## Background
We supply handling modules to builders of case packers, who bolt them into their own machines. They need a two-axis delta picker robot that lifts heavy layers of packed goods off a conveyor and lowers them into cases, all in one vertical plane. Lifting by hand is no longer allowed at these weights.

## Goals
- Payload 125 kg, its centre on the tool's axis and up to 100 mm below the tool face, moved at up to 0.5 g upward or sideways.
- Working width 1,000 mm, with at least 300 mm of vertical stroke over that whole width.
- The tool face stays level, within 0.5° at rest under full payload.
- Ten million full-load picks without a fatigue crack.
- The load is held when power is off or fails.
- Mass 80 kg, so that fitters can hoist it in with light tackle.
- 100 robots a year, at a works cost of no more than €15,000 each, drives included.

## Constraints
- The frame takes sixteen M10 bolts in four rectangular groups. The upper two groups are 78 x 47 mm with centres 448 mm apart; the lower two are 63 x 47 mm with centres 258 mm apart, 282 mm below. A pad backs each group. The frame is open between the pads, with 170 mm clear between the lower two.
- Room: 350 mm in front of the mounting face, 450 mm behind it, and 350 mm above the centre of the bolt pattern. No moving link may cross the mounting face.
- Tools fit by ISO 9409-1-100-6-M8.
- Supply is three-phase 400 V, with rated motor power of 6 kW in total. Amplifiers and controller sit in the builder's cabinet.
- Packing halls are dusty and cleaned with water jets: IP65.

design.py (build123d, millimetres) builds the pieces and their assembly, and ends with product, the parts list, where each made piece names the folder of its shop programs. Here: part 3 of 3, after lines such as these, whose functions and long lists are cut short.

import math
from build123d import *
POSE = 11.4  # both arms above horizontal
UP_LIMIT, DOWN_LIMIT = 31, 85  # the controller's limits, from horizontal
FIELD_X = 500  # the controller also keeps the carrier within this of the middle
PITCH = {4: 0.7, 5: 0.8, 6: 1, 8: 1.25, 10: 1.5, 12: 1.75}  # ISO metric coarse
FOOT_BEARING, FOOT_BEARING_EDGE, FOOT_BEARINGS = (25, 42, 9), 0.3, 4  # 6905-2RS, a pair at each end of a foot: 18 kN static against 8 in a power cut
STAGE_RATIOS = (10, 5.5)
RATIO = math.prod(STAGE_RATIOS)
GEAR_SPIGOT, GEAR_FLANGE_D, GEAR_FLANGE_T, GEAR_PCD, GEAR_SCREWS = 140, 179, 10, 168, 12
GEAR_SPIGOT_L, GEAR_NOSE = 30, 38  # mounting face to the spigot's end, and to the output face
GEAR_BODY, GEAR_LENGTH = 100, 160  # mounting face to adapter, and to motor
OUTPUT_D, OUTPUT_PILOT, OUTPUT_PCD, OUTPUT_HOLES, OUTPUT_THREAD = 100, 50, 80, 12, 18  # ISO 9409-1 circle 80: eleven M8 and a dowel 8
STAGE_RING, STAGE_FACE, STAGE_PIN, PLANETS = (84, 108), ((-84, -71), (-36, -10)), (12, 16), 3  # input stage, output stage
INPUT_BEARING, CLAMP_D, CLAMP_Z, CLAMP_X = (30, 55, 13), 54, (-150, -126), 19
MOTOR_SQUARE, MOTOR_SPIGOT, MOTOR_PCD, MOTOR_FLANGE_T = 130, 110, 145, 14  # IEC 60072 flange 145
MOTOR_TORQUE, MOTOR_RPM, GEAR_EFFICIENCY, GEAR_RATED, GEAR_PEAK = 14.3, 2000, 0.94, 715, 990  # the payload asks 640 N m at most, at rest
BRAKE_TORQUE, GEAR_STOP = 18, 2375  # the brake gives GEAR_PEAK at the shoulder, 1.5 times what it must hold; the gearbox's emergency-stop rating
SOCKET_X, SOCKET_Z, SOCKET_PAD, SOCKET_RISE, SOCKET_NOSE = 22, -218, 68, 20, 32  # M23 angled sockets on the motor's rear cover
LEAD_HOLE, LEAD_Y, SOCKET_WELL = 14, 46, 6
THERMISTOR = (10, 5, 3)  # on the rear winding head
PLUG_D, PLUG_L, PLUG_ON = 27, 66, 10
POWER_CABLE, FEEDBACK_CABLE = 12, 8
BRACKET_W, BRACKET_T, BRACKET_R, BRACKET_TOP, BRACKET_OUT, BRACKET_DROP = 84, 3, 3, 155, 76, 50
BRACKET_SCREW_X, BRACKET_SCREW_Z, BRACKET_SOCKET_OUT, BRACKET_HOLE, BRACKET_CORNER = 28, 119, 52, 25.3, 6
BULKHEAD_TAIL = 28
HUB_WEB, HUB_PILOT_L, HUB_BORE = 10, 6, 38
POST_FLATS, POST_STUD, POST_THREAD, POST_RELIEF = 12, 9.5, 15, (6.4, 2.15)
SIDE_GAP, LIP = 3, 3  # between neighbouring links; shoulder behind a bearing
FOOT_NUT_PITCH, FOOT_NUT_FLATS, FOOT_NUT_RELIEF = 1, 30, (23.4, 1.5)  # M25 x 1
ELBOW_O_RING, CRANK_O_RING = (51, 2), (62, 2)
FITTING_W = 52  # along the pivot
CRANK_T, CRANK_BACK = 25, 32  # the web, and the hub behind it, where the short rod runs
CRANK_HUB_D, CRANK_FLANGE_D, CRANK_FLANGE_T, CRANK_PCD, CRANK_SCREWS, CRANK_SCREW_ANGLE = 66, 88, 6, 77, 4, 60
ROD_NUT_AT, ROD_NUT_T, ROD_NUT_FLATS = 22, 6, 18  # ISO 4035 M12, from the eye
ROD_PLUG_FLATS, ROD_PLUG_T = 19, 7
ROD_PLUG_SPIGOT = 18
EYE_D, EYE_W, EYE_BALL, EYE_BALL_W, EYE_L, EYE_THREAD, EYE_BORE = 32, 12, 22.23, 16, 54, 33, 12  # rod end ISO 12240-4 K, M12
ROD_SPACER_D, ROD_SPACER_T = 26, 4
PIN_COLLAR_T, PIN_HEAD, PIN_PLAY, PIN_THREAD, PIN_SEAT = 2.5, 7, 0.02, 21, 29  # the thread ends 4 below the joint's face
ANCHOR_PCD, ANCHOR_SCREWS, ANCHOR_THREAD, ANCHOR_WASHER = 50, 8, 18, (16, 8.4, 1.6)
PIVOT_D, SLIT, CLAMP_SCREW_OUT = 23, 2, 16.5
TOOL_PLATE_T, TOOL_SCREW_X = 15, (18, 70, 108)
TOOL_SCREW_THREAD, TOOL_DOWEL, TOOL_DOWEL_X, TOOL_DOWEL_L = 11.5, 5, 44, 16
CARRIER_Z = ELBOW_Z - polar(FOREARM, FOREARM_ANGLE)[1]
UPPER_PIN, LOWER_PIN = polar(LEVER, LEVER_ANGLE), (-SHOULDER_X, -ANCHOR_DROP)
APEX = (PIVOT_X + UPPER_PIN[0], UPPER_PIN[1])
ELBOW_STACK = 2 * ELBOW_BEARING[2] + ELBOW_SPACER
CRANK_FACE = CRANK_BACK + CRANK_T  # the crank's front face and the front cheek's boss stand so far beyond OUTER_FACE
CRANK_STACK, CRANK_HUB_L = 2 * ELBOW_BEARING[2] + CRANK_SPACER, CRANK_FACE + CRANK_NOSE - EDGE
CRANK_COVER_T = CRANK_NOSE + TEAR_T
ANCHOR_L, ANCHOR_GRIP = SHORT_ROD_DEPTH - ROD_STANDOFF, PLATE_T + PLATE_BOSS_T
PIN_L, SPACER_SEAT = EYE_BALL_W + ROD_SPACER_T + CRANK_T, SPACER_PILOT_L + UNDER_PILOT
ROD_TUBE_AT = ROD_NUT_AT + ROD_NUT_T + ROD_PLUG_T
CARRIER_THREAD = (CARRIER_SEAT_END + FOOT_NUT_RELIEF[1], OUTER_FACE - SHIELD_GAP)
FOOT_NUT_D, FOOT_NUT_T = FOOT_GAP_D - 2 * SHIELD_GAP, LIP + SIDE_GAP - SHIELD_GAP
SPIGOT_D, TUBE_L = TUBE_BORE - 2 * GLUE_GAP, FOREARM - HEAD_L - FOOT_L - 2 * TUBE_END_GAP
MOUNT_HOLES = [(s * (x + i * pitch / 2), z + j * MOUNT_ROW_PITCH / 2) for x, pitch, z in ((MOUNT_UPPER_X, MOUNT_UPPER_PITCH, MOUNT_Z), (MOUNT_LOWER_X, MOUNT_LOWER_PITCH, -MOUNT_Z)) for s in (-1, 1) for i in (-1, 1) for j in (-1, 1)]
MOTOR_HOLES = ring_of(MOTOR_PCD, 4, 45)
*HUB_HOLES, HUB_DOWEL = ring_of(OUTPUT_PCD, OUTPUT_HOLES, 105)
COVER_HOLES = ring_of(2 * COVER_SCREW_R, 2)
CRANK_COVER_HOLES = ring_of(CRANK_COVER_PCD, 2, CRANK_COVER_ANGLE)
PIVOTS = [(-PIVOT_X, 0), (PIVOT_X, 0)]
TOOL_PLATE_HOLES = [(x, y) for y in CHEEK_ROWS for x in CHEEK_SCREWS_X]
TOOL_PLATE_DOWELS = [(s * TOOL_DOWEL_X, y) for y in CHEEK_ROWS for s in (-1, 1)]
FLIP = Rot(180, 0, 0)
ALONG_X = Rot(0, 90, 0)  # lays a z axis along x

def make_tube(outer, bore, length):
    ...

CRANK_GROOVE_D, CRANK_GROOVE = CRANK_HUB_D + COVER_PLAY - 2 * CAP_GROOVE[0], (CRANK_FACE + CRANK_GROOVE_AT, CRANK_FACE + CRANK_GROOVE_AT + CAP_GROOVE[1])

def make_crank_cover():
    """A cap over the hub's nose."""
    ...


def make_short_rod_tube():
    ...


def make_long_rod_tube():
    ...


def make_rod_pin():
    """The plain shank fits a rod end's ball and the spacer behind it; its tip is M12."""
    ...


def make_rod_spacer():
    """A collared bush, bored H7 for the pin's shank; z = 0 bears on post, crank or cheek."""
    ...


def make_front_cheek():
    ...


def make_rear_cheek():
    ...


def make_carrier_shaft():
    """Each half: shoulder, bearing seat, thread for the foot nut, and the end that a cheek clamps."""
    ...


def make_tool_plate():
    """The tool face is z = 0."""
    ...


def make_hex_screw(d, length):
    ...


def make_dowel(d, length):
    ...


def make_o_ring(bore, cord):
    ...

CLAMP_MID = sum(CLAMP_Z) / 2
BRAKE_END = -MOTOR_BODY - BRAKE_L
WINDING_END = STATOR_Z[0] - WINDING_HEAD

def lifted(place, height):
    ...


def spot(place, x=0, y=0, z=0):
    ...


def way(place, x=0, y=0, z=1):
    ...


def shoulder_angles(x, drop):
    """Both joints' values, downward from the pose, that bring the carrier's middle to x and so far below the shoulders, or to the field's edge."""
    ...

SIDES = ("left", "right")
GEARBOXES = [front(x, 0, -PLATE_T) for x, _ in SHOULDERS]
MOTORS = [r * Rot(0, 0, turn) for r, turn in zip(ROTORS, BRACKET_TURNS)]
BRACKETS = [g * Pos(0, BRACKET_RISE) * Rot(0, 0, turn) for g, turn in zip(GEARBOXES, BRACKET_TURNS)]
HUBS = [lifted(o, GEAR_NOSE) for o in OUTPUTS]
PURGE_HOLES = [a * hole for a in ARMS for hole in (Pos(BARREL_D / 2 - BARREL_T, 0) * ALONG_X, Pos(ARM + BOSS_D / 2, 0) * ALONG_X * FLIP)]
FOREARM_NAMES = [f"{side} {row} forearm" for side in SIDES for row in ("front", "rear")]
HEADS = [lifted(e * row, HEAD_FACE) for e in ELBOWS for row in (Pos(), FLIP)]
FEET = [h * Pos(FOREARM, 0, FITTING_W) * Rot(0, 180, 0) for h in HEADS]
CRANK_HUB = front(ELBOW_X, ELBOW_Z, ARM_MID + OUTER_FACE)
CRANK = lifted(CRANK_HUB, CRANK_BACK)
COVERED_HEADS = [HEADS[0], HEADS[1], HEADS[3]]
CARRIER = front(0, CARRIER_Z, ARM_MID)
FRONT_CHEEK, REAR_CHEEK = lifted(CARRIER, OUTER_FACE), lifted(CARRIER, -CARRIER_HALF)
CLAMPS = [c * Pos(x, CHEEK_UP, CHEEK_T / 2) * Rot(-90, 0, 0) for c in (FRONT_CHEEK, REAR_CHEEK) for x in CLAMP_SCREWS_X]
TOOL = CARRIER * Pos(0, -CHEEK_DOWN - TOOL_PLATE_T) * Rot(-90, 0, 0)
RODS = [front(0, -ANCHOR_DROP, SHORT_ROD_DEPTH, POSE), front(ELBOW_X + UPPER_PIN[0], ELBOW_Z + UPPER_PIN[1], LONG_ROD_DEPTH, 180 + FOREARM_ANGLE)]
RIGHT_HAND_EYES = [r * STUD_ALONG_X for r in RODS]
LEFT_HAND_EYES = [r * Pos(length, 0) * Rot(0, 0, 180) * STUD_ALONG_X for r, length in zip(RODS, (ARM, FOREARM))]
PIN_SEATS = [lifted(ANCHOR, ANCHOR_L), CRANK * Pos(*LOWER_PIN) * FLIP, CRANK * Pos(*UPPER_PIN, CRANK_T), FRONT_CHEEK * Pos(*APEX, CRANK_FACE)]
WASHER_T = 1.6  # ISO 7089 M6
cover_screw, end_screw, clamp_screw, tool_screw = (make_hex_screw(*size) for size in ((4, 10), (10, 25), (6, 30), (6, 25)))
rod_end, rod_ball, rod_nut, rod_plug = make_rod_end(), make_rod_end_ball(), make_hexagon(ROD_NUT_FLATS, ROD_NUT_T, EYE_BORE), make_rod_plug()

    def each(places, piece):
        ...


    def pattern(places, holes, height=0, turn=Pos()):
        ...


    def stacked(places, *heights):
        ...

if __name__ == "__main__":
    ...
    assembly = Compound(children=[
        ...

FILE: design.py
        lifted(CRANK_HUB, sum(CRANK_GROOVE) / 2) * make_o_ring(*CRANK_O_RING),  # Crank O-ring-1
        lifted(CRANK, CRANK_T) * make_crank_cover(),  # Crank cover-1
        *each(pattern([CRANK], CRANK_COVER_HOLES, CRANK_T + CRANK_COVER_T), make_hex_screw(4, 25)),  # Crank cover screw
        RODS[0] * Pos(ROD_TUBE_AT, 0) * ALONG_X * make_short_rod_tube(),  # Short rod tube-1
        RODS[1] * Pos(ROD_TUBE_AT, 0) * ALONG_X * make_long_rod_tube(),  # Long rod tube-1
        *each(stacked(RIGHT_HAND_EYES, -ROD_TUBE_AT), rod_plug),  # Right-hand plug
        *each(stacked(LEFT_HAND_EYES, -ROD_TUBE_AT), rod_plug),  # Left-hand plug
        *each(stacked(RIGHT_HAND_EYES, -ROD_NUT_AT - ROD_NUT_T), rod_nut),  # Right-hand lock nut
        *each(stacked(LEFT_HAND_EYES, -ROD_NUT_AT - ROD_NUT_T), rod_nut),  # Left-hand lock nut
        *each(RIGHT_HAND_EYES, rod_end),  # Right-hand rod end
        *each(LEFT_HAND_EYES, rod_end),  # Left-hand rod end
        *each(RIGHT_HAND_EYES, rod_ball),  # Right-hand rod end ball
        *each(LEFT_HAND_EYES, rod_ball),  # Left-hand rod end ball
        *each(PIN_SEATS, make_rod_spacer()),  # Rod spacer
        *each(stacked(PIN_SEATS, ROD_SPACER_T + EYE_BALL_W), make_rod_pin()),  # Rod pin
        *each(pattern([CARRIER], PIVOTS), make_carrier_shaft()),  # Carrier shaft
        FRONT_CHEEK * make_front_cheek(),  # Front cheek-1
        REAR_CHEEK * make_rear_cheek(),  # Rear cheek-1
        *each(CLAMPS, make_tube(12, 6.4, WASHER_T)),  # Clamp washer
        *each(stacked(CLAMPS, WASHER_T), clamp_screw),  # Clamp screw
        TOOL * make_tool_plate(),  # Tool plate-1

        *each(pattern([TOOL], TOOL_PLATE_DOWELS, TOOL_PLATE_T - TOOL_DOWEL_L / 2), make_dowel(TOOL_DOWEL, TOOL_DOWEL_L)),  # Tool plate dowel
        *each(pattern([TOOL], TOOL_PLATE_HOLES, 0, FLIP), tool_screw),  # Tool plate screw
    ])

    # ------------------------------------------------------------ pieces
    ALUMINIUM, STAINLESS, FREE_STAINLESS = "aluminium 6061-T6", "stainless steel 304", "stainless steel 303"
    SHAFT_STEEL = "stainless steel 420"  # bar sold quenched and tempered, yield 600; only the elbow shafts are hardened here
    WHITE, SILVER, GREY, PICKLED, BRIGHT = "#e5e9ea anodised aluminium", "#b9bbba anodised aluminium", "#858585 anodised aluminium", "#a3a099 stainless steel", "stainless steel"
    GEARBOX = f"planetary gearbox, size 050 high torque, two stages, {RATIO:g}:1, low backlash, flange output, {GEAR_RATED} N m rated, {GEAR_PEAK} N m peak, {GEAR_STOP} N m emergency stop"
    MOTOR = f"AC servo motor 400 V 3 kW, flange 130, 14.3 N m at 2000 rpm, with 24 V holding brake {BRAKE_TORQUE} N m, absolute encoder and PTC thermal protector"
    SEALED = "stainless, lip seals on both sides, food-grade grease"
    ELBOW_BALL_BEARING, FOOT_BALL_BEARING = f"ball bearing 6907-2RS, 35 x 55 x 10, {SEALED}, 9.3 kN", f"ball bearing 6905-2RS, 25 x 42 x 9, {SEALED}, 6 kN, static 4.5 kN"

    def made(name, material, finish, **more):
        return {name: {"folder": name.lower().replace(" ", "_").replace("-", "_"), "material": material, "finish": finish, **more}}

    def bought(name, what, material=None, finish=None, grams=None, **more):
        given = {"material": material, "finish": finish, "grams": grams}
        return {name: {"bought": what, **{k: v for k, v in given.items() if v}, **more}}

    def thread(male, d, start, end, pitch=None, **more):
        return {"male": male, "d": d, "pitch": pitch or PITCH[d], "from": list(start), "to": list(end), **more}

    def tapped(d, holes, start, end):
        return [thread(False, d, (x, y, start), (x, y, end)) for x, y in holes]

    pieces = {
        **made("Base plate", ALUMINIUM, WHITE),
        **made("Anchor post", STAINLESS, PICKLED, threads=tapped(12, [(0, 0)], ANCHOR_L - SPACER_SEAT, ANCHOR_L - PIN_SEAT)),
        **made("Connector bracket", "aluminium 5052-H32", "aluminium"),
        **made("Hub flange", STAINLESS, PICKLED, threads=tapped(8, COVER_HOLES, HUB_WEB, 0)),
        **made("Hub barrel", STAINLESS, PICKLED),
        **made("Arm shell", STAINLESS, PICKLED),
        **made("Arm rib", STAINLESS, PICKLED),
        **made("Tip rib", STAINLESS, PICKLED),
        **made("Elbow tube", STAINLESS, PICKLED),
        **made("Elbow spool", STAINLESS, PICKLED),
        **made("Purge plug", STAINLESS, PICKLED),
        **made("Cover post", FREE_STAINLESS, BRIGHT, threads=[thread(True, 8, (0, 0, -POST_STUD), (0, 0, -POST_RELIEF[1]))]),
        **made("Hub cover", ALUMINIUM, GREY),
        **made("Left elbow shaft", SHAFT_STEEL, BRIGHT),
        **made("Right elbow shaft", SHAFT_STEEL, BRIGHT),
        **made("Elbow thrust ring", FREE_STAINLESS, BRIGHT),
        **made("Elbow inner spacer", FREE_STAINLESS, BRIGHT),
        **made("Elbow outer spacer", ALUMINIUM, "aluminium"),
        **made("End washer", SHAFT_STEEL, BRIGHT),
        **made("Forearm head", ALUMINIUM, SILVER),
        **made("Forearm foot", ALUMINIUM, SILVER),
        **made("Elbow cover", ALUMINIUM, GREY),
        **made("Foot inner spacer", FREE_STAINLESS, BRIGHT),
        **made("Foot outer spacer", ALUMINIUM, "aluminium"),
        **made("Foot nut", SHAFT_STEEL, BRIGHT, threads=[thread(False, FOOT_BEARING[0], (0, 0, 0), (0, 0, FOOT_NUT_T), FOOT_NUT_PITCH)]),
        **made("Crank sleeve", FREE_STAINLESS, BRIGHT),
        **made("Crank inner spacer", FREE_STAINLESS, BRIGHT),
        **made("Crank outer spacer", ALUMINIUM, "aluminium"),
        **made("Crank hub", ALUMINIUM, WHITE),
        **made("Bell crank", ALUMINIUM, WHITE, threads=tapped(12, [UPPER_PIN], CRANK_T - SPACER_SEAT, 0) + tapped(12, [LOWER_PIN], SPACER_SEAT, CRANK_T)),
        **made("Crank cover", ALUMINIUM, GREY),
        **made("Short rod tube", STAINLESS, PICKLED),
        **made("Long rod tube", STAINLESS, PICKLED),
        **made("Right-hand plug", STAINLESS, PICKLED, threads=tapped(12, [(0, 0)], ROD_PLUG_T, -ROD_PLUG_SPIGOT)),
        **made("Left-hand plug", STAINLESS, PICKLED, threads=[thread(False, 12, (0, 0, ROD_PLUG_T), (0, 0, -ROD_PLUG_SPIGOT), hand="left")]),  # cut with a left-hand tap
        **made("Rod spacer", SHAFT_STEEL, BRIGHT),
        **made("Rod pin", SHAFT_STEEL, BRIGHT, threads=[thread(True, 12, (0, 0, -PIN_L), (0, 0, PIN_THREAD - PIN_L))]),
        **made("Carrier shaft", SHAFT_STEEL, BRIGHT, threads=[thread(True, FOOT_BEARING[0], (0, 0, s * CARRIER_THREAD[1]), (0, 0, s * CARRIER_THREAD[0]), FOOT_NUT_PITCH) for s in (-1, 1)]),
        **made("Front cheek", ALUMINIUM, WHITE, threads=tapped(12, [APEX], CRANK_FACE - SPACER_SEAT, CRANK_FACE - PIN_SEAT)),
        **made("Rear cheek", ALUMINIUM, WHITE),
        **made("Tool plate", ALUMINIUM, WHITE),
        **bought("Gearbox housing", GEARBOX, "aluminium with steel ring gears", "#27477d paint", 4400),
        **bought("Gearbox adapter", GEARBOX, "aluminium", "aluminium", 1350, threads=tapped(8, MOTOR_HOLES, -GEAR_LENGTH, 20 - GEAR_LENGTH)
                 + [thread(False, 12, (CLAMP_X, MOTOR_SQUARE / 2, CLAMP_MID), (CLAMP_X, MOTOR_SQUARE / 2 - 15, CLAMP_MID), 1.5)]),
        **bought("Gearbox output", GEARBOX, "steel", "steel", 3100, threads=tapped(8, HUB_HOLES, GEAR_NOSE, GEAR_NOSE - OUTPUT_THREAD)),
        **bought("Gearbox bearing cone", GEARBOX, "bearing steel", "steel", 520),
        **bought("Gearbox bearing cup", GEARBOX, "bearing steel", "steel", 250),
        **bought("Gearbox seal", GEARBOX, "rubber", "black rubber", 90),
        **bought("Gearbox output planet", GEARBOX, "steel", "steel", 240),
        **bought("Gearbox middle carrier", GEARBOX, "steel", "steel", 420),
        **bought("Gearbox input planet", GEARBOX, "steel", "steel", 100),
        **bought("Gearbox input", GEARBOX, "steel", "steel", 465, threads=[thread(False, 6, (CLAMP_X, -SLIT / 2, CLAMP_MID), (CLAMP_X, -16, CLAMP_MID))]),
        **bought("Gearbox input bearing", GEARBOX, "bearing steel", "steel", 115),
        **bought("Motor flange", MOTOR, "aluminium", "aluminium", 620),
        **bought("Motor housing", MOTOR, "aluminium", "black paint", 1400),
        **bought("Motor rear cover", MOTOR, "aluminium", "black paint", 560),
        **bought("Motor stator", MOTOR, "electrical steel", "steel", 3050),
        **bought("Motor winding", MOTOR, "copper", "copper", 1300),
        **bought("Motor thermistor", MOTOR, "ceramic", "white plastic", 1),
        **bought("Motor rotor", MOTOR, "steel", "steel", 2450),
        **bought("Motor key", MOTOR, "steel", "steel", 8),
        **bought("Motor front bearing", MOTOR, "bearing steel", "steel", 130),
        **bought("Motor rear bearing", MOTOR, "bearing steel", "steel", 65),
        **bought("Motor brake", MOTOR, "steel", "blackened steel", 1050),
        **bought("Motor brake disc", MOTOR, "steel", "dark grey paint", 70),
        **bought("Motor encoder", MOTOR, "aluminium", "aluminium", 65),
        **bought("Motor encoder disc", MOTOR, "steel", "chrome", 10),
        **bought("Motor encoder board", MOTOR, "FR4", "green plastic", 15),
        **bought("Motor socket", MOTOR, "zinc", "nickel", 55, threads=[thread(True, 23, (0, SOCKET_RISE, SOCKET_NOSE), (0, SOCKET_RISE, SOCKET_NOSE - PLUG_ON), 1)]),
        **bought("Cable plug", "M23 cable plug, keyed, IP67; insert for power 630 V 30 A or for feedback", "zinc", "nickel", 110, threads=[thread(False, 23, (0, 0, 0), (0, 0, PLUG_ON), 1)]),
        **bought("Base socket", "M23 bulkhead socket with cable gland, keyed, IP67; insert for power 630 V 30 A or for feedback", "zinc", "nickel", 85, threads=[thread(True, 25, (0, 0, 0), (0, 0, 9), 1.5)]),
        **bought("Socket nut", "hex lock nut M25x1.5, 30 across flats, 3.5 high", "brass", "nickel", 9.5, threads=[thread(False, 25, (0, 0, 0), (0, 0, 3.5), 1.5)]),
        **bought("Access plug", "screw plug DIN908 M12x1.5, steel, hexagon socket 6", "mild steel S235", "zinc steel", 13.4, threads=[thread(True, 12, (0, 0, -2.25), (0, 0, -12), 1.5)]),
        **bought("Access plug ring", "flat sealing ring DIN 7603 12 x 15.5 x 1.5, copper, for M12", "copper", "copper", 1),
        **bought("Forearm tube", f"carbon fibre tube, roll-wrapped, 50 x 47, sold cut to {TUBE_L:g}", "carbon fibre", "#4e4e50 plastic", 227),  # its finish is the weave under clear resin
        **bought("Mounting bolt", "hex flange bolt M10 x 45, class 8.8, zinc plated, DIN 6921", "steel, class 8.8", "zinc steel", 42, hosted=True, threads=[thread(True, 10, (0, 0, -19), (0, 0, -45))]),
        **bought("Hub cover bolt", "hex flange bolt M8 x 16, class 8.8, zinc plated, DIN 6921", "steel, class 8.8", "zinc steel", 15.9, threads=[thread(True, 8, (0, 0, -2.5), (0, 0, -16))]),
        **bought("Anchor screw", "ISO4762 M8x55"),
        **bought("Anchor washer", "ISO7089 M8"),  # 300 HV
        **bought("Earth screw", "ISO4762 M6x12"),
        **bought("Earth washer", "toothed lock washer DIN 6797 A 6.4", "spring steel", "zinc steel", 0.4),  # drawn flat
        **bought("Gearbox screw", "ISO4762 M6x25"),
        **bought("Input clamp screw", "ISO4762 M6x20"),
        **bought("Motor screw", "ISO4762 M8x30"),
        **bought("Bracket screw", "ISO4762 M6x12"),
        **bought("Hub screw", "ISO4762 M8x25"),
        **bought("Crank screw", "ISO4762 M5x20"),
        **bought("End screw", "ISO4017 M10x25"),
        **bought("Cover screw", "ISO4017 M4x10"),
        **bought("Blanking screw", "ISO4026 M4x8"),  # closes the cover's threads in the head behind the crank
        **bought("Crank cover screw", "ISO4017 M4x25"),
        **bought("Clamp screw", "ISO4017 M6x30"),
        **bought("Tool plate screw", "ISO4017 M6x25"),
        **bought("Clamp washer", "ISO7089 M6"),
        **bought("Hub dowel", "ISO2338 8x20"),
        **bought("Tool plate dowel", "ISO2338 5x16"),
        **bought("Motor O-ring", "ORING 114x2"),
        **bought("Cover O-ring", "ORING 115x2.5"),
        **bought("Bolt O-ring", "ORING 9x2"),
        **bought("Elbow O-ring", "ORING 51x2"),
        **bought("Crank O-ring", "ORING 62x2"),
        **bought("Elbow bearing inner", ELBOW_BALL_BEARING, "stainless bearing steel 440C", BRIGHT, 26),
        **bought("Elbow bearing outer", ELBOW_BALL_BEARING, "stainless bearing steel 440C", BRIGHT, 49),
        **bought("Foot bearing inner", FOOT_BALL_BEARING, "stainless bearing steel 440C", BRIGHT, 13),
        **bought("Foot bearing outer", FOOT_BALL_BEARING, "stainless bearing steel 440C", BRIGHT, 28),
        **bought("Elbow circlip", "stainless bore circlip DIN 472 55 x 2, groove 58 x 2.15", "stainless spring steel 301", BRIGHT, 9),
        **bought("Foot circlip", "stainless bore circlip DIN 472 42 x 1.75, groove 44.5 x 1.85", "stainless spring steel 301", BRIGHT, 5.4),
        **bought("Right-hand lock nut", "thin hexagon nut ISO 4035 M12, stainless", "stainless steel 304", BRIGHT, 7.7, threads=[thread(False, 12, (0, 0, 0), (0, 0, ROD_NUT_T))]),
        **bought("Left-hand lock nut", "thin hexagon nut DIN 439 M12, left-hand, stainless", "stainless steel 304", BRIGHT, 7.7, threads=[thread(False, 12, (0, 0, 0), (0, 0, ROD_NUT_T), hand="left")]),
    }
    for hand in ("right", "left"):
        what = f"stainless rod end M12, male, {hand}-hand, bore 12, 19 kN"
        pieces |= bought(f"{hand.title()}-hand rod end", what, "stainless steel 420", BRIGHT, 59, threads=[thread(True, 12, (0, 0, -EYE_L), (0, 0, EYE_THREAD - EYE_L), hand=hand)])
        pieces |= bought(f"{hand.title()}-hand rod end ball", what, "stainless bearing steel 440C", BRIGHT, 26)

    # ------------------------------------------------------------ bodies
    def of(k, *names, per=1):
        """The copies of these pieces that belong to unit k (counted from 0), at so many a unit."""
        return [f"{name}-{k * per + i + 1}" for name in names for i in range(per)]

    def spacer(k, joint, ring):
        """The fifth pair of elbow bearings is the crank's, with longer spacers."""
        return [f"Crank {ring} spacer-1"] if k == 4 else of(k, f"{joint} {ring} spacer")

    def rings(k, joint, ring):
        return of(k, f"{joint} bearing {ring}", per=FOOT_BEARINGS if joint == "Foot" else 2)

    def turning_with_housing(k, joint):
        return rings(k, joint, "outer") + spacer(k, joint, "outer") + of(k, f"{joint} circlip")

    def fast_on_shaft(k, joint):
        return rings(k, joint, "inner") + spacer(k, joint, "inner")

    def gearbox_output(k):
        return of(k, "Gearbox output") + of(k, "Gearbox bearing cone", per=2) + of(k, "Gearbox output planet", per=PLANETS)

    def gearbox_middle(k):
        return of(k, "Gearbox middle carrier") + of(k, "Gearbox input planet", per=PLANETS)

    def motor_rotor(k):
        return of(k, "Motor rotor", "Motor key", "Motor brake disc", "Motor encoder disc")

    def cover_of(k):
        return of(k, "Elbow cover", "Elbow O-ring") + of(k, "Cover screw", per=2)

    ROD_NAMES = ("short rod", "long rod")
    BALLS = ["Right-hand rod end ball-1", "Left-hand rod end ball-1", "Right-hand rod end ball-2", "Left-hand rod end ball-2"]  # in the order of the pins
    COVER_ON = {0: 0, 1: 1, 3: 2}  # forearm: its cover; the right front one has the crank there
    bodies = {"base": ["Base plate-1"]}
    for k, side in enumerate(SIDES):
        bodies[f"{side} arm"] = (gearbox_output(k) + of(k, "Hub flange", "Hub barrel", "Arm rib", "Tip rib", "Elbow tube", "Elbow spool", "Hub dowel", "Hub cover", "Cover O-ring", "Elbow thrust ring")
                                 + of(k, "Arm shell", "Purge plug", "Cover post", "Bolt O-ring", "Hub cover bolt", "End washer", "End screw", per=2) + of(k, "Hub screw", per=len(HUB_HOLES))
                                 + [f"{side.title()} elbow shaft-1"] + fast_on_shaft(2 * k, "Elbow") + fast_on_shaft(2 * k + 1, "Elbow"))
        bodies[f"{side} middle carrier"] = gearbox_middle(k)
        bodies[f"{side} rotor"] = motor_rotor(k) + of(k, "Gearbox input", "Input clamp screw")
    bodies["right arm"] += fast_on_shaft(4, "Elbow") + ["Crank sleeve-1"]
    for k, name in enumerate(FOREARM_NAMES):
        bodies[name] = of(k, "Forearm head", "Forearm tube", "Forearm foot") + turning_with_housing(k, "Elbow") + turning_with_housing(k, "Foot") + (cover_of(COVER_ON[k]) if k in COVER_ON else of(0, "Blanking screw", per=2))
    bodies["bell crank"] = (of(0, "Bell crank", "Crank hub", "Crank cover", "Crank O-ring") + of(0, "Crank screw", per=CRANK_SCREWS) + of(0, "Crank cover screw", per=2) + turning_with_housing(4, "Elbow")
                            + of(1, "Rod pin", "Rod spacer") + of(2, "Rod pin", "Rod spacer") + BALLS[1:3])
    for k, name in enumerate(ROD_NAMES):
        bodies[name] = [f"{name.capitalize()} tube-1"] + of(k, *[f"{hand}-hand {part}" for hand in ("Right", "Left") for part in ("plug", "lock nut", "rod end")])
    bodies["carrier"] = (of(0, "Tool plate", "Front cheek", "Rear cheek") + of(0, "Carrier shaft", per=2) + of(0, "Clamp screw", "Clamp washer", "Tool plate dowel", "Foot nut", per=4)
                         + of(0, "Tool plate screw", per=len(TOOL_PLATE_HOLES)) + [c for k in range(4) for c in fast_on_shaft(k, "Foot")] + of(3, "Rod pin", "Rod spacer") + BALLS[3:])

    # ------------------------------------------------------------ joins: the welds are TIG and tight all round, the forearms are bonded with epoxy
    # All screws, foot nuts, rod pins and cover posts, but not the earth screw, are set with medium threadlocker, which also seals the posts' holes; flange sealant lies under each hub flange
    # Socket screws are class 12.9. Rod pins 65 N m, hub screws 40, anchor screws 35, foot nuts 35 (each against the other on its shaft), end screws 30, gearbox screws 15, hub cover bolts 10.
    joins = []
    for k in range(2):
        flange, barrel, rib, tip, tube, spool = of(k, "Hub flange", "Hub barrel", "Arm rib", "Tip rib", "Elbow tube", "Elbow spool")
        rear, fore = of(k, "Arm shell", per=2)
        joins += [[a, b, "weld"] for a, b in ((flange, barrel), (rear, rib), (rear, tip), (fore, tip), (rear, fore), (rear, barrel), (fore, barrel), (rear, tube), (fore, tube), (fore, spool), (tube, spool))]
        joins += [[plug, wall, "weld"] for plug, wall in zip(of(k, "Purge plug", per=2), (barrel, tube))]
        joins += [[*of(k, "Hub dowel", "Gearbox output"), "press"]]  # m6 in H7, drawn size for size
        joins += [[f"{SIDES[k].title()} elbow shaft-1", spool, "press"]]
        joins += [[*of(k, "Gearbox input", "Motor rotor"), "clamp"]]
        joins += [[plug, f"{ROD_NAMES[k].capitalize()} tube-1", "weld"] for plug in of(k, "Right-hand plug", "Left-hand plug")]
        joins += [[cheek, f"Carrier shaft-{k + 1}", "clamp"] for cheek in of(0, "Front cheek", "Rear cheek")]
    for k in range(4):
        joins += [[*of(k, "Forearm tube", end), "glue"] for end in ("Forearm head", "Forearm foot")]
        joins += [[ring, f"Forearm foot-{k + 1}", "press"] for ring in rings(k, "Foot", "outer")] + [[*of(k, "Foot circlip", "Forearm foot"), "snap"]]
        joins += [[f"Tool plate dowel-{k + 1}", "Tool plate-1", "press"]]
    HOUSINGS = of(0, "Forearm head", per=4) + ["Crank hub-1"]
    for k, housing in enumerate(HOUSINGS):
        joins += [[ring, housing, "press"] for ring in rings(k, "Elbow", "outer")] + [[f"Elbow circlip-{k + 1}", housing, "snap"]]

    # ------------------------------------------------------------ joints: a shoulder counts downward; the controller ends its range and keeps the carrier within FIELD_X and FIELD_DROP; there are no stops
    FORWARD, BACK = [0, -1, 0], [0, 1, 0]
    LOWERING = (FORWARD, BACK)

    def hinge(name, on, moves, place, axis=BACK, **more):
        return {"name": name, "type": "hinge", "on": on, "moves": moves, "at": spot(place), "axis": axis, **more}

    def loop(a, b, place):
        return {"between": [a, b], "at": spot(place), "axis": BACK}

    joints, couples = [], []
    for k, side in enumerate(SIDES):
        joints += [hinge(f"{side} shoulder", "base", f"{side} arm", HUBS[k], LOWERING[k], range=[round(POSE - UP_LIMIT, 1), round(POSE + DOWN_LIMIT, 1)]),
                   hinge(f"{side} middle carrier", "base", f"{side} middle carrier", lifted(GEARBOXES[k], STAGE_FACE[1][0]), LOWERING[k]),
                   hinge(f"{side} rotor", "base", f"{side} rotor", MOTORS[k], LOWERING[k])]
        couples += [{"follows": f"{side} middle carrier", "drive": f"{side} shoulder", "ratio": STAGE_RATIOS[1], "between": of(k, "Gearbox middle carrier", "Gearbox output"), "unit": True},
                    {"follows": f"{side} rotor", "drive": f"{side} middle carrier", "ratio": STAGE_RATIOS[0], "between": of(k, "Gearbox input", "Gearbox middle carrier"), "unit": True}]
    joints += [hinge(name.replace("forearm", "elbow"), f"{name.split()[0]} arm", name, lifted(head, LIP + ELBOW_STACK / 2)) for name, head in zip(FOREARM_NAMES, HEADS)]
    joints += [hinge("carrier pivot", FOREARM_NAMES[0], "carrier", lifted(FEET[0], FITTING_W / 2)),
               hinge("crank pivot", "right arm", "bell crank", lifted(CRANK_HUB, LIP + CRANK_STACK / 2)),
               # the rod ends are ball joints that work as hinges, here and in the last two loops
               hinge("short rod anchor", "base", "short rod", RIGHT_HAND_EYES[0]),
               hinge("long rod pin", "bell crank", "long rod", RIGHT_HAND_EYES[1])]
    loops = [loop(name, "carrier", lifted(foot, FITTING_W / 2)) for name, foot in zip(FOREARM_NAMES[1:], FEET[1:])]
    loops += [loop("short rod", "bell crank", LEFT_HAND_EYES[0]), loop("long rod", "carrier", LEFT_HAND_EYES[1])]

    # ------------------------------------------------------------ order of assembly
    def put(copies, direction=None, travel=40):
        return {"put": copies, **({"from": direction, "travel": travel} if direction else {})}

    def group(name, *steps):
        return {"group": name, "steps": list(steps)}

    def bearing_stack(k, joint, place):
        mouth = way(place)
        bearings = [put([inner, outer], mouth, 75) for inner, outer in zip(rings(k, joint, "inner"), rings(k, joint, "outer"))]
        half = len(bearings) // 2
        return [*bearings[:half], put(spacer(k, joint, "outer"), mouth, 65), put(spacer(k, joint, "inner"), mouth, 65), *bearings[half:], put(of(k, f"{joint} circlip"), mouth, 30)]

    ABOVE, BELOW = [0, 0, 1], [0, 0, -1]
    order = []
    for k, side in enumerate(SIDES):
        rear, fore = of(k, "Arm shell", per=2)
        plugs = [put([plug], way(hole, 0, 0, -1), 10) for plug, hole in zip(of(k, "Purge plug", per=2), PURGE_HOLES[2 * k:])]
        order += [group(f"{side} hub", put(of(k, "Hub flange")), put(of(k, "Hub barrel"), FORWARD, 20)),
                  group(f"{side} elbow boss", put(of(k, "Elbow tube")), put(of(k, "Elbow spool"), FORWARD, 100)),
                  group(f"{side} weldment", put([rear]), put(of(k, "Arm rib", "Tip rib"), FORWARD, 80), put([fore], FORWARD, 80), put([f"@{side} hub"], BACK, 100), put([f"@{side} elbow boss"], FORWARD, 100), *plugs),
                  group(f"{side} arm", put([f"@{side} weldment"]), put([f"{side.title()} elbow shaft-1"], FORWARD, 140))]
    for k, name in enumerate(FOREARM_NAMES):
        along = way(HEADS[k], 1, 0, 0)
        order += [group(name, put(of(k, "Forearm head")), put(of(k, "Forearm tube"), along, 70), put(of(k, "Forearm foot"), along, 70), *bearing_stack(k, "Elbow", HEADS[k]), *bearing_stack(k, "Foot", FEET[k]))]
    order += [group("bell crank", put(["Crank hub-1"]), *bearing_stack(4, "Elbow", CRANK_HUB), put(["Bell crank-1"], FORWARD, 45), put(of(0, "Crank screw", per=CRANK_SCREWS), BACK, 60))]
    for k, name in enumerate(ROD_NAMES):
        ends = {"Right": way(RIGHT_HAND_EYES[k]), "Left": way(LEFT_HAND_EYES[k])}
        for hand, out in ends.items():
            order += [group(f"{name} {hand.lower()}-hand end", put(of(k, f"{hand}-hand rod end", f"{hand}-hand rod end ball")), put(of(k, f"{hand}-hand lock nut"), [-v for v in out], 40))]
        order += [group(name, put([f"{name.capitalize()} tube-1"]), *[put(of(k, f"{hand}-hand plug"), out, 30) for hand, out in ends.items()],
                        *[put([f"@{name} {hand.lower()}-hand end"], out, 40) for hand, out in ends.items()])]
    order += [group("crank with short rod", put(["@bell crank"]), put(["Rod spacer-2"], BACK, 40), put(["@short rod"], BACK, 50), put(["Rod pin-2"], BACK, 60))]
    order += [group("tool plate", put(["Tool plate-1"]), put(of(0, "Tool plate dowel", per=4), ABOVE, 20))]

    order += [put(["Base plate-1"]), put(of(0, "Mounting bolt", per=len(MOUNT_HOLES)), FORWARD, 60),  # first into the assembly stand, later into the machine's frame
              put(["Anchor post-1"], FORWARD, 20), put(of(0, "Anchor washer", per=ANCHOR_SCREWS), BACK, 10), put(of(0, "Anchor screw", per=ANCHOR_SCREWS), BACK, 70),
              put(["Earth washer-1"], BACK, 10), put(["Earth screw-1"], BACK, 20)]
    for k, side in enumerate(SIDES):
        gearbox = (of(k, "Gearbox housing", "Gearbox adapter", "Gearbox seal", "Gearbox input", "Gearbox input bearing") + of(k, "Gearbox bearing cup", per=2) + gearbox_output(k) + gearbox_middle(k))
        motor = (of(k, "Motor flange", "Motor housing", "Motor rear cover", "Motor stator", "Motor winding", "Motor thermistor", "Motor front bearing", "Motor rear bearing")
                 + of(k, "Motor brake", "Motor encoder", "Motor encoder board") + of(k, "Motor socket", per=2) + motor_rotor(k))
        order += [put(gearbox, BACK, 60), put(of(k, "Gearbox screw", per=GEAR_SCREWS), BACK, 40), put(of(k, "Motor O-ring"), BACK, 10), put(motor, BACK, 70), put(of(k, "Motor screw", per=4), BACK, 40),
                  put(of(k, "Input clamp screw"), ABOVE, 90),  # it comes with the gearbox and is only tightened here
                  put(of(k, "Access plug ring"), ABOVE, 20), put(of(k, "Access plug"), ABOVE, 20)]
    for k, side in enumerate(SIDES):
        order += [put(of(k, "Hub dowel"), FORWARD, 20), put([f"@{side} arm"], FORWARD, 30), put(of(k, "Hub screw", per=len(HUB_HOLES)), FORWARD, 150), put(of(k, "Cover post", per=2), FORWARD, 140),
                  put(of(k, "Elbow thrust ring"), BACK, 60),
                  put([f"@{side} front forearm"], FORWARD, 120), put(of(k, "Carrier shaft"), BACK, 180), put([f"@{side} rear forearm"], BACK, 90)]
    order += [put(of(0, "Blanking screw", per=2), FORWARD, 15), put(["Crank sleeve-1"], FORWARD, 85), put(["Rod spacer-1"], FORWARD, 10), put(["@crank with short rod"], FORWARD, 75), put(["Rod pin-1"], FORWARD, 55)]
    for k, out in enumerate((FORWARD, BACK) * 2):
        order += [put(of(k, "End washer"), out, 30), put(of(k, "End screw"), out, 50), put(of(k, "Foot nut"), out, 40)]
    order += [put(["Front cheek-1"], FORWARD, 30), put(["Rear cheek-1"], BACK, 30), put(["@tool plate"], BELOW, 20), put(of(0, "Tool plate screw", per=len(TOOL_PLATE_HOLES)), BELOW, 30),
              put(of(0, "Clamp washer", per=4), ABOVE, 100), put(of(0, "Clamp screw", per=4), ABOVE, 90),
              put(["Rod spacer-3", "Rod spacer-4"], FORWARD, 10), put(["@long rod"], FORWARD, 20), put(["Rod pin-3", "Rod pin-4"], FORWARD, 55),
              put(of(0, "Connector bracket", per=2), BACK, 20), put(of(0, "Bracket screw", per=4), BACK, 20), put(of(0, "Cable plug", per=4), FORWARD, 20)]
    for k, bracket in enumerate(BRACKETS):
        order += [put(of(k, "Base socket", per=2), way(bracket, 0, -1, 0), 25), put(of(k, "Socket nut", per=2), way(bracket, 0, 1, 0), 25)]
    for k, side in enumerate(SIDES):
        order += [group(f"{side} hub cover", put(of(k, "Hub cover")), put(of(k, "Cover O-ring"), BACK, 15)), put([f"@{side} hub cover"], FORWARD, 15),
                  put(of(k, "Bolt O-ring", per=2), FORWARD, 10), put(of(k, "Hub cover bolt", per=2), FORWARD, 20)]
    for k, head in enumerate(COVERED_HEADS):
        order += [group(f"elbow cover {k + 1}", put(of(k, "Elbow cover")), put(of(k, "Elbow O-ring"), way(head, 0, 0, -1), 10)),
                  put([f"@elbow cover {k + 1}"], way(head), 15), put(of(k, "Cover screw", per=2), way(head), 15)]
    order += [put(["Crank O-ring-1"], FORWARD, 15), put(["Crank cover-1"], FORWARD, 20), put(of(0, "Crank cover screw", per=2), FORWARD, 30)]

    # The cabinet (left out) holds two servo amplifiers, the controller, a braking resistor, a 24 V supply and a two-channel stop relay.
    # 400 V three-phase, 16 A fused -> each amplifier (10 A rated, 20 A peak) -> base socket 1 or 3 -> power cable 4 G 1.5 + 2 x 1.0 -> motor winding (8.7 A rated, held to 11.5 A for the gearbox's peak).
    # The power cable's earth core bonds socket, motor and gearbox; the machine's own earth wire goes under the earth screw on the plate.
    # 24 V DC, 5 A -> each amplifier's brake output -> the pair in the same power cable -> spring-applied brake (0.9 A).
    # 5 V DC, 0.25 A from each amplifier's feedback input -> base socket 2 or 4 -> shielded feedback cable 4 x 2 x 0.25 -> absolute encoder and winding thermistor.
    # The stop button and the guard door belong to the machine: the stop relay lets the amplifiers brake both axes to rest, then drops the brake outputs and cuts their torque (SS1, STO).
    # Only a power cut closes the brakes at speed; the gearboxes then pass no more than their peak. There is no fan.
    def cable(d, finish, *points):
        return {"d": d, "finish": finish, "through": [["base", spot(place, *at), way(place, *heading)] for place, at, heading in points]}

    cables = []
    for k, motor in enumerate(MOTORS):
        for i, (x, d, colour) in enumerate(((-SOCKET_X, POWER_CABLE, "#e8731a rubber"), (SOCKET_X, FEEDBACK_CABLE, "#3c8c46 rubber"))):  # DESINA: power orange, feedback green
            run, tail = SOCKET_PAD + SOCKET_RISE, BRACKET_TOP - BRACKET_T - BULKHEAD_TAIL
            bend, plug_end = tail - run, SOCKET_Z + SOCKET_NOSE - PLUG_ON + PLUG_L
            cables += [cable(d, colour, (motor, (x, run, plug_end), (0, 0, 1)), (BRACKETS[k], (x, run, -BRACKET_SOCKET_OUT - bend), (0, 0, 1)), (BRACKETS[k], (x, tail, -BRACKET_SOCKET_OUT), (0, 1, 0)))]
        pins = SOCKET_PAD + SOCKET_WELL
        for d, colour, x, z, end in ((5, "black rubber", -SOCKET_X, SOCKET_Z + 3, WINDING_END), (2, "white rubber", SOCKET_X, SOCKET_Z + 4, WINDING_END - THERMISTOR[2])):  # phases; thermistor
            cables += [cable(d, colour, (motor, (x, pins, z), (0, -1, 0)), (motor, (x, LEAD_Y + 2, SOCKET_Z + 24), (0, 0, 1)), (motor, (x, LEAD_Y + 1, end), (0, 0, 1)))]
        cables += [cable(3, "red rubber", (motor, (-SOCKET_X, pins, SOCKET_Z - 3), (0, -1, 0)), (motor, (-SOCKET_X, 52, SOCKET_Z - 3), (0, -1, 0)), (motor, (-SOCKET_X, 31, BRAKE_END), (0, 0, 1))),  # brake
                   cable(4, "grey rubber", (motor, (SOCKET_X, pins, SOCKET_Z - 1), (0, -1, 0)), (motor, (SOCKET_X, 14, SOCKET_Z - 1), (0, -1, 0)))]  # encoder

    PAYLOAD = 125  # its centre on the tool's axis and at most 100 below the tool face, anywhere in the field, at up to half of gravity's acceleration
    # Greatest forces in the field, at the rating and in a power cut: short rod 3.2 and 6.4 kN, long rod 2.1 and 4.2, right front forearm 3.6 and 8.0.
    CYCLE = [(-250, 600, 0.4), (-FIELD_X, 620, 0.4), (-FIELD_X, 760, 0.3), (-FIELD_X, 880, 0.4), (-FIELD_X, 760, 0.4), (-480, 620, 0.3), (-250, 590, 0.3), (0, 590, 0.25), (250, 590, 0.25), (480, 620, 0.3),
             (FIELD_X, 760, 0.3), (FIELD_X, 880, 0.4), (FIELD_X, 760, 0.4), (480, 620, 0.3), (250, 600, 0.4), (0, -CARRIER_Z, 0.5)]  # pick on the left, place on the right: x, drop, seconds

    product = {
        "name": "Two-axis delta picker robot, 1000 mm",
        "yearly": 100,
        "pieces": pieces,
        "bodies": bodies,
        "joins": joins,
        "joints": joints,
        "loops": loops,
        "couples": couples,
        "drives": [{"joint": f"{side} shoulder", "by": of(k, "Motor stator", "Motor rotor"), "rated": min(round(MOTOR_TORQUE * RATIO * GEAR_EFFICIENCY), GEAR_RATED), "peak": GEAR_PEAK,
                    "speed": round(MOTOR_RPM * 6 / RATIO), "brake": True} for k, side in enumerate(SIDES)],
        "tools": [{"on": "Tool plate-1", "at": spot(TOOL), "payload_kg": PAYLOAD}],
        "cables": cables,
        "order": order,
        "show": [{"move": shoulder_angles(x, drop), "seconds": seconds, "steady": True} for x, drop, seconds in CYCLE],
        "carries": [{"on": ["Tool plate-1"], "newtons": round(PAYLOAD * 9.81)}],
        "stands": False,
        "mounted": ["Base plate-1"],
        "part_of": "case packer",
        "spec": {"grams": 80000,
                 "size": [1115, None, 790], "volts": 400, "watts": 6000, "ip": 65, "mates": [["Tool plate-1", "PCD 100"]],
                 "loads": [{"on": "Tool plate-1", "newtons": round(PAYLOAD * 9.81 / 2), "way": [1, 0, 0]}]},
    }
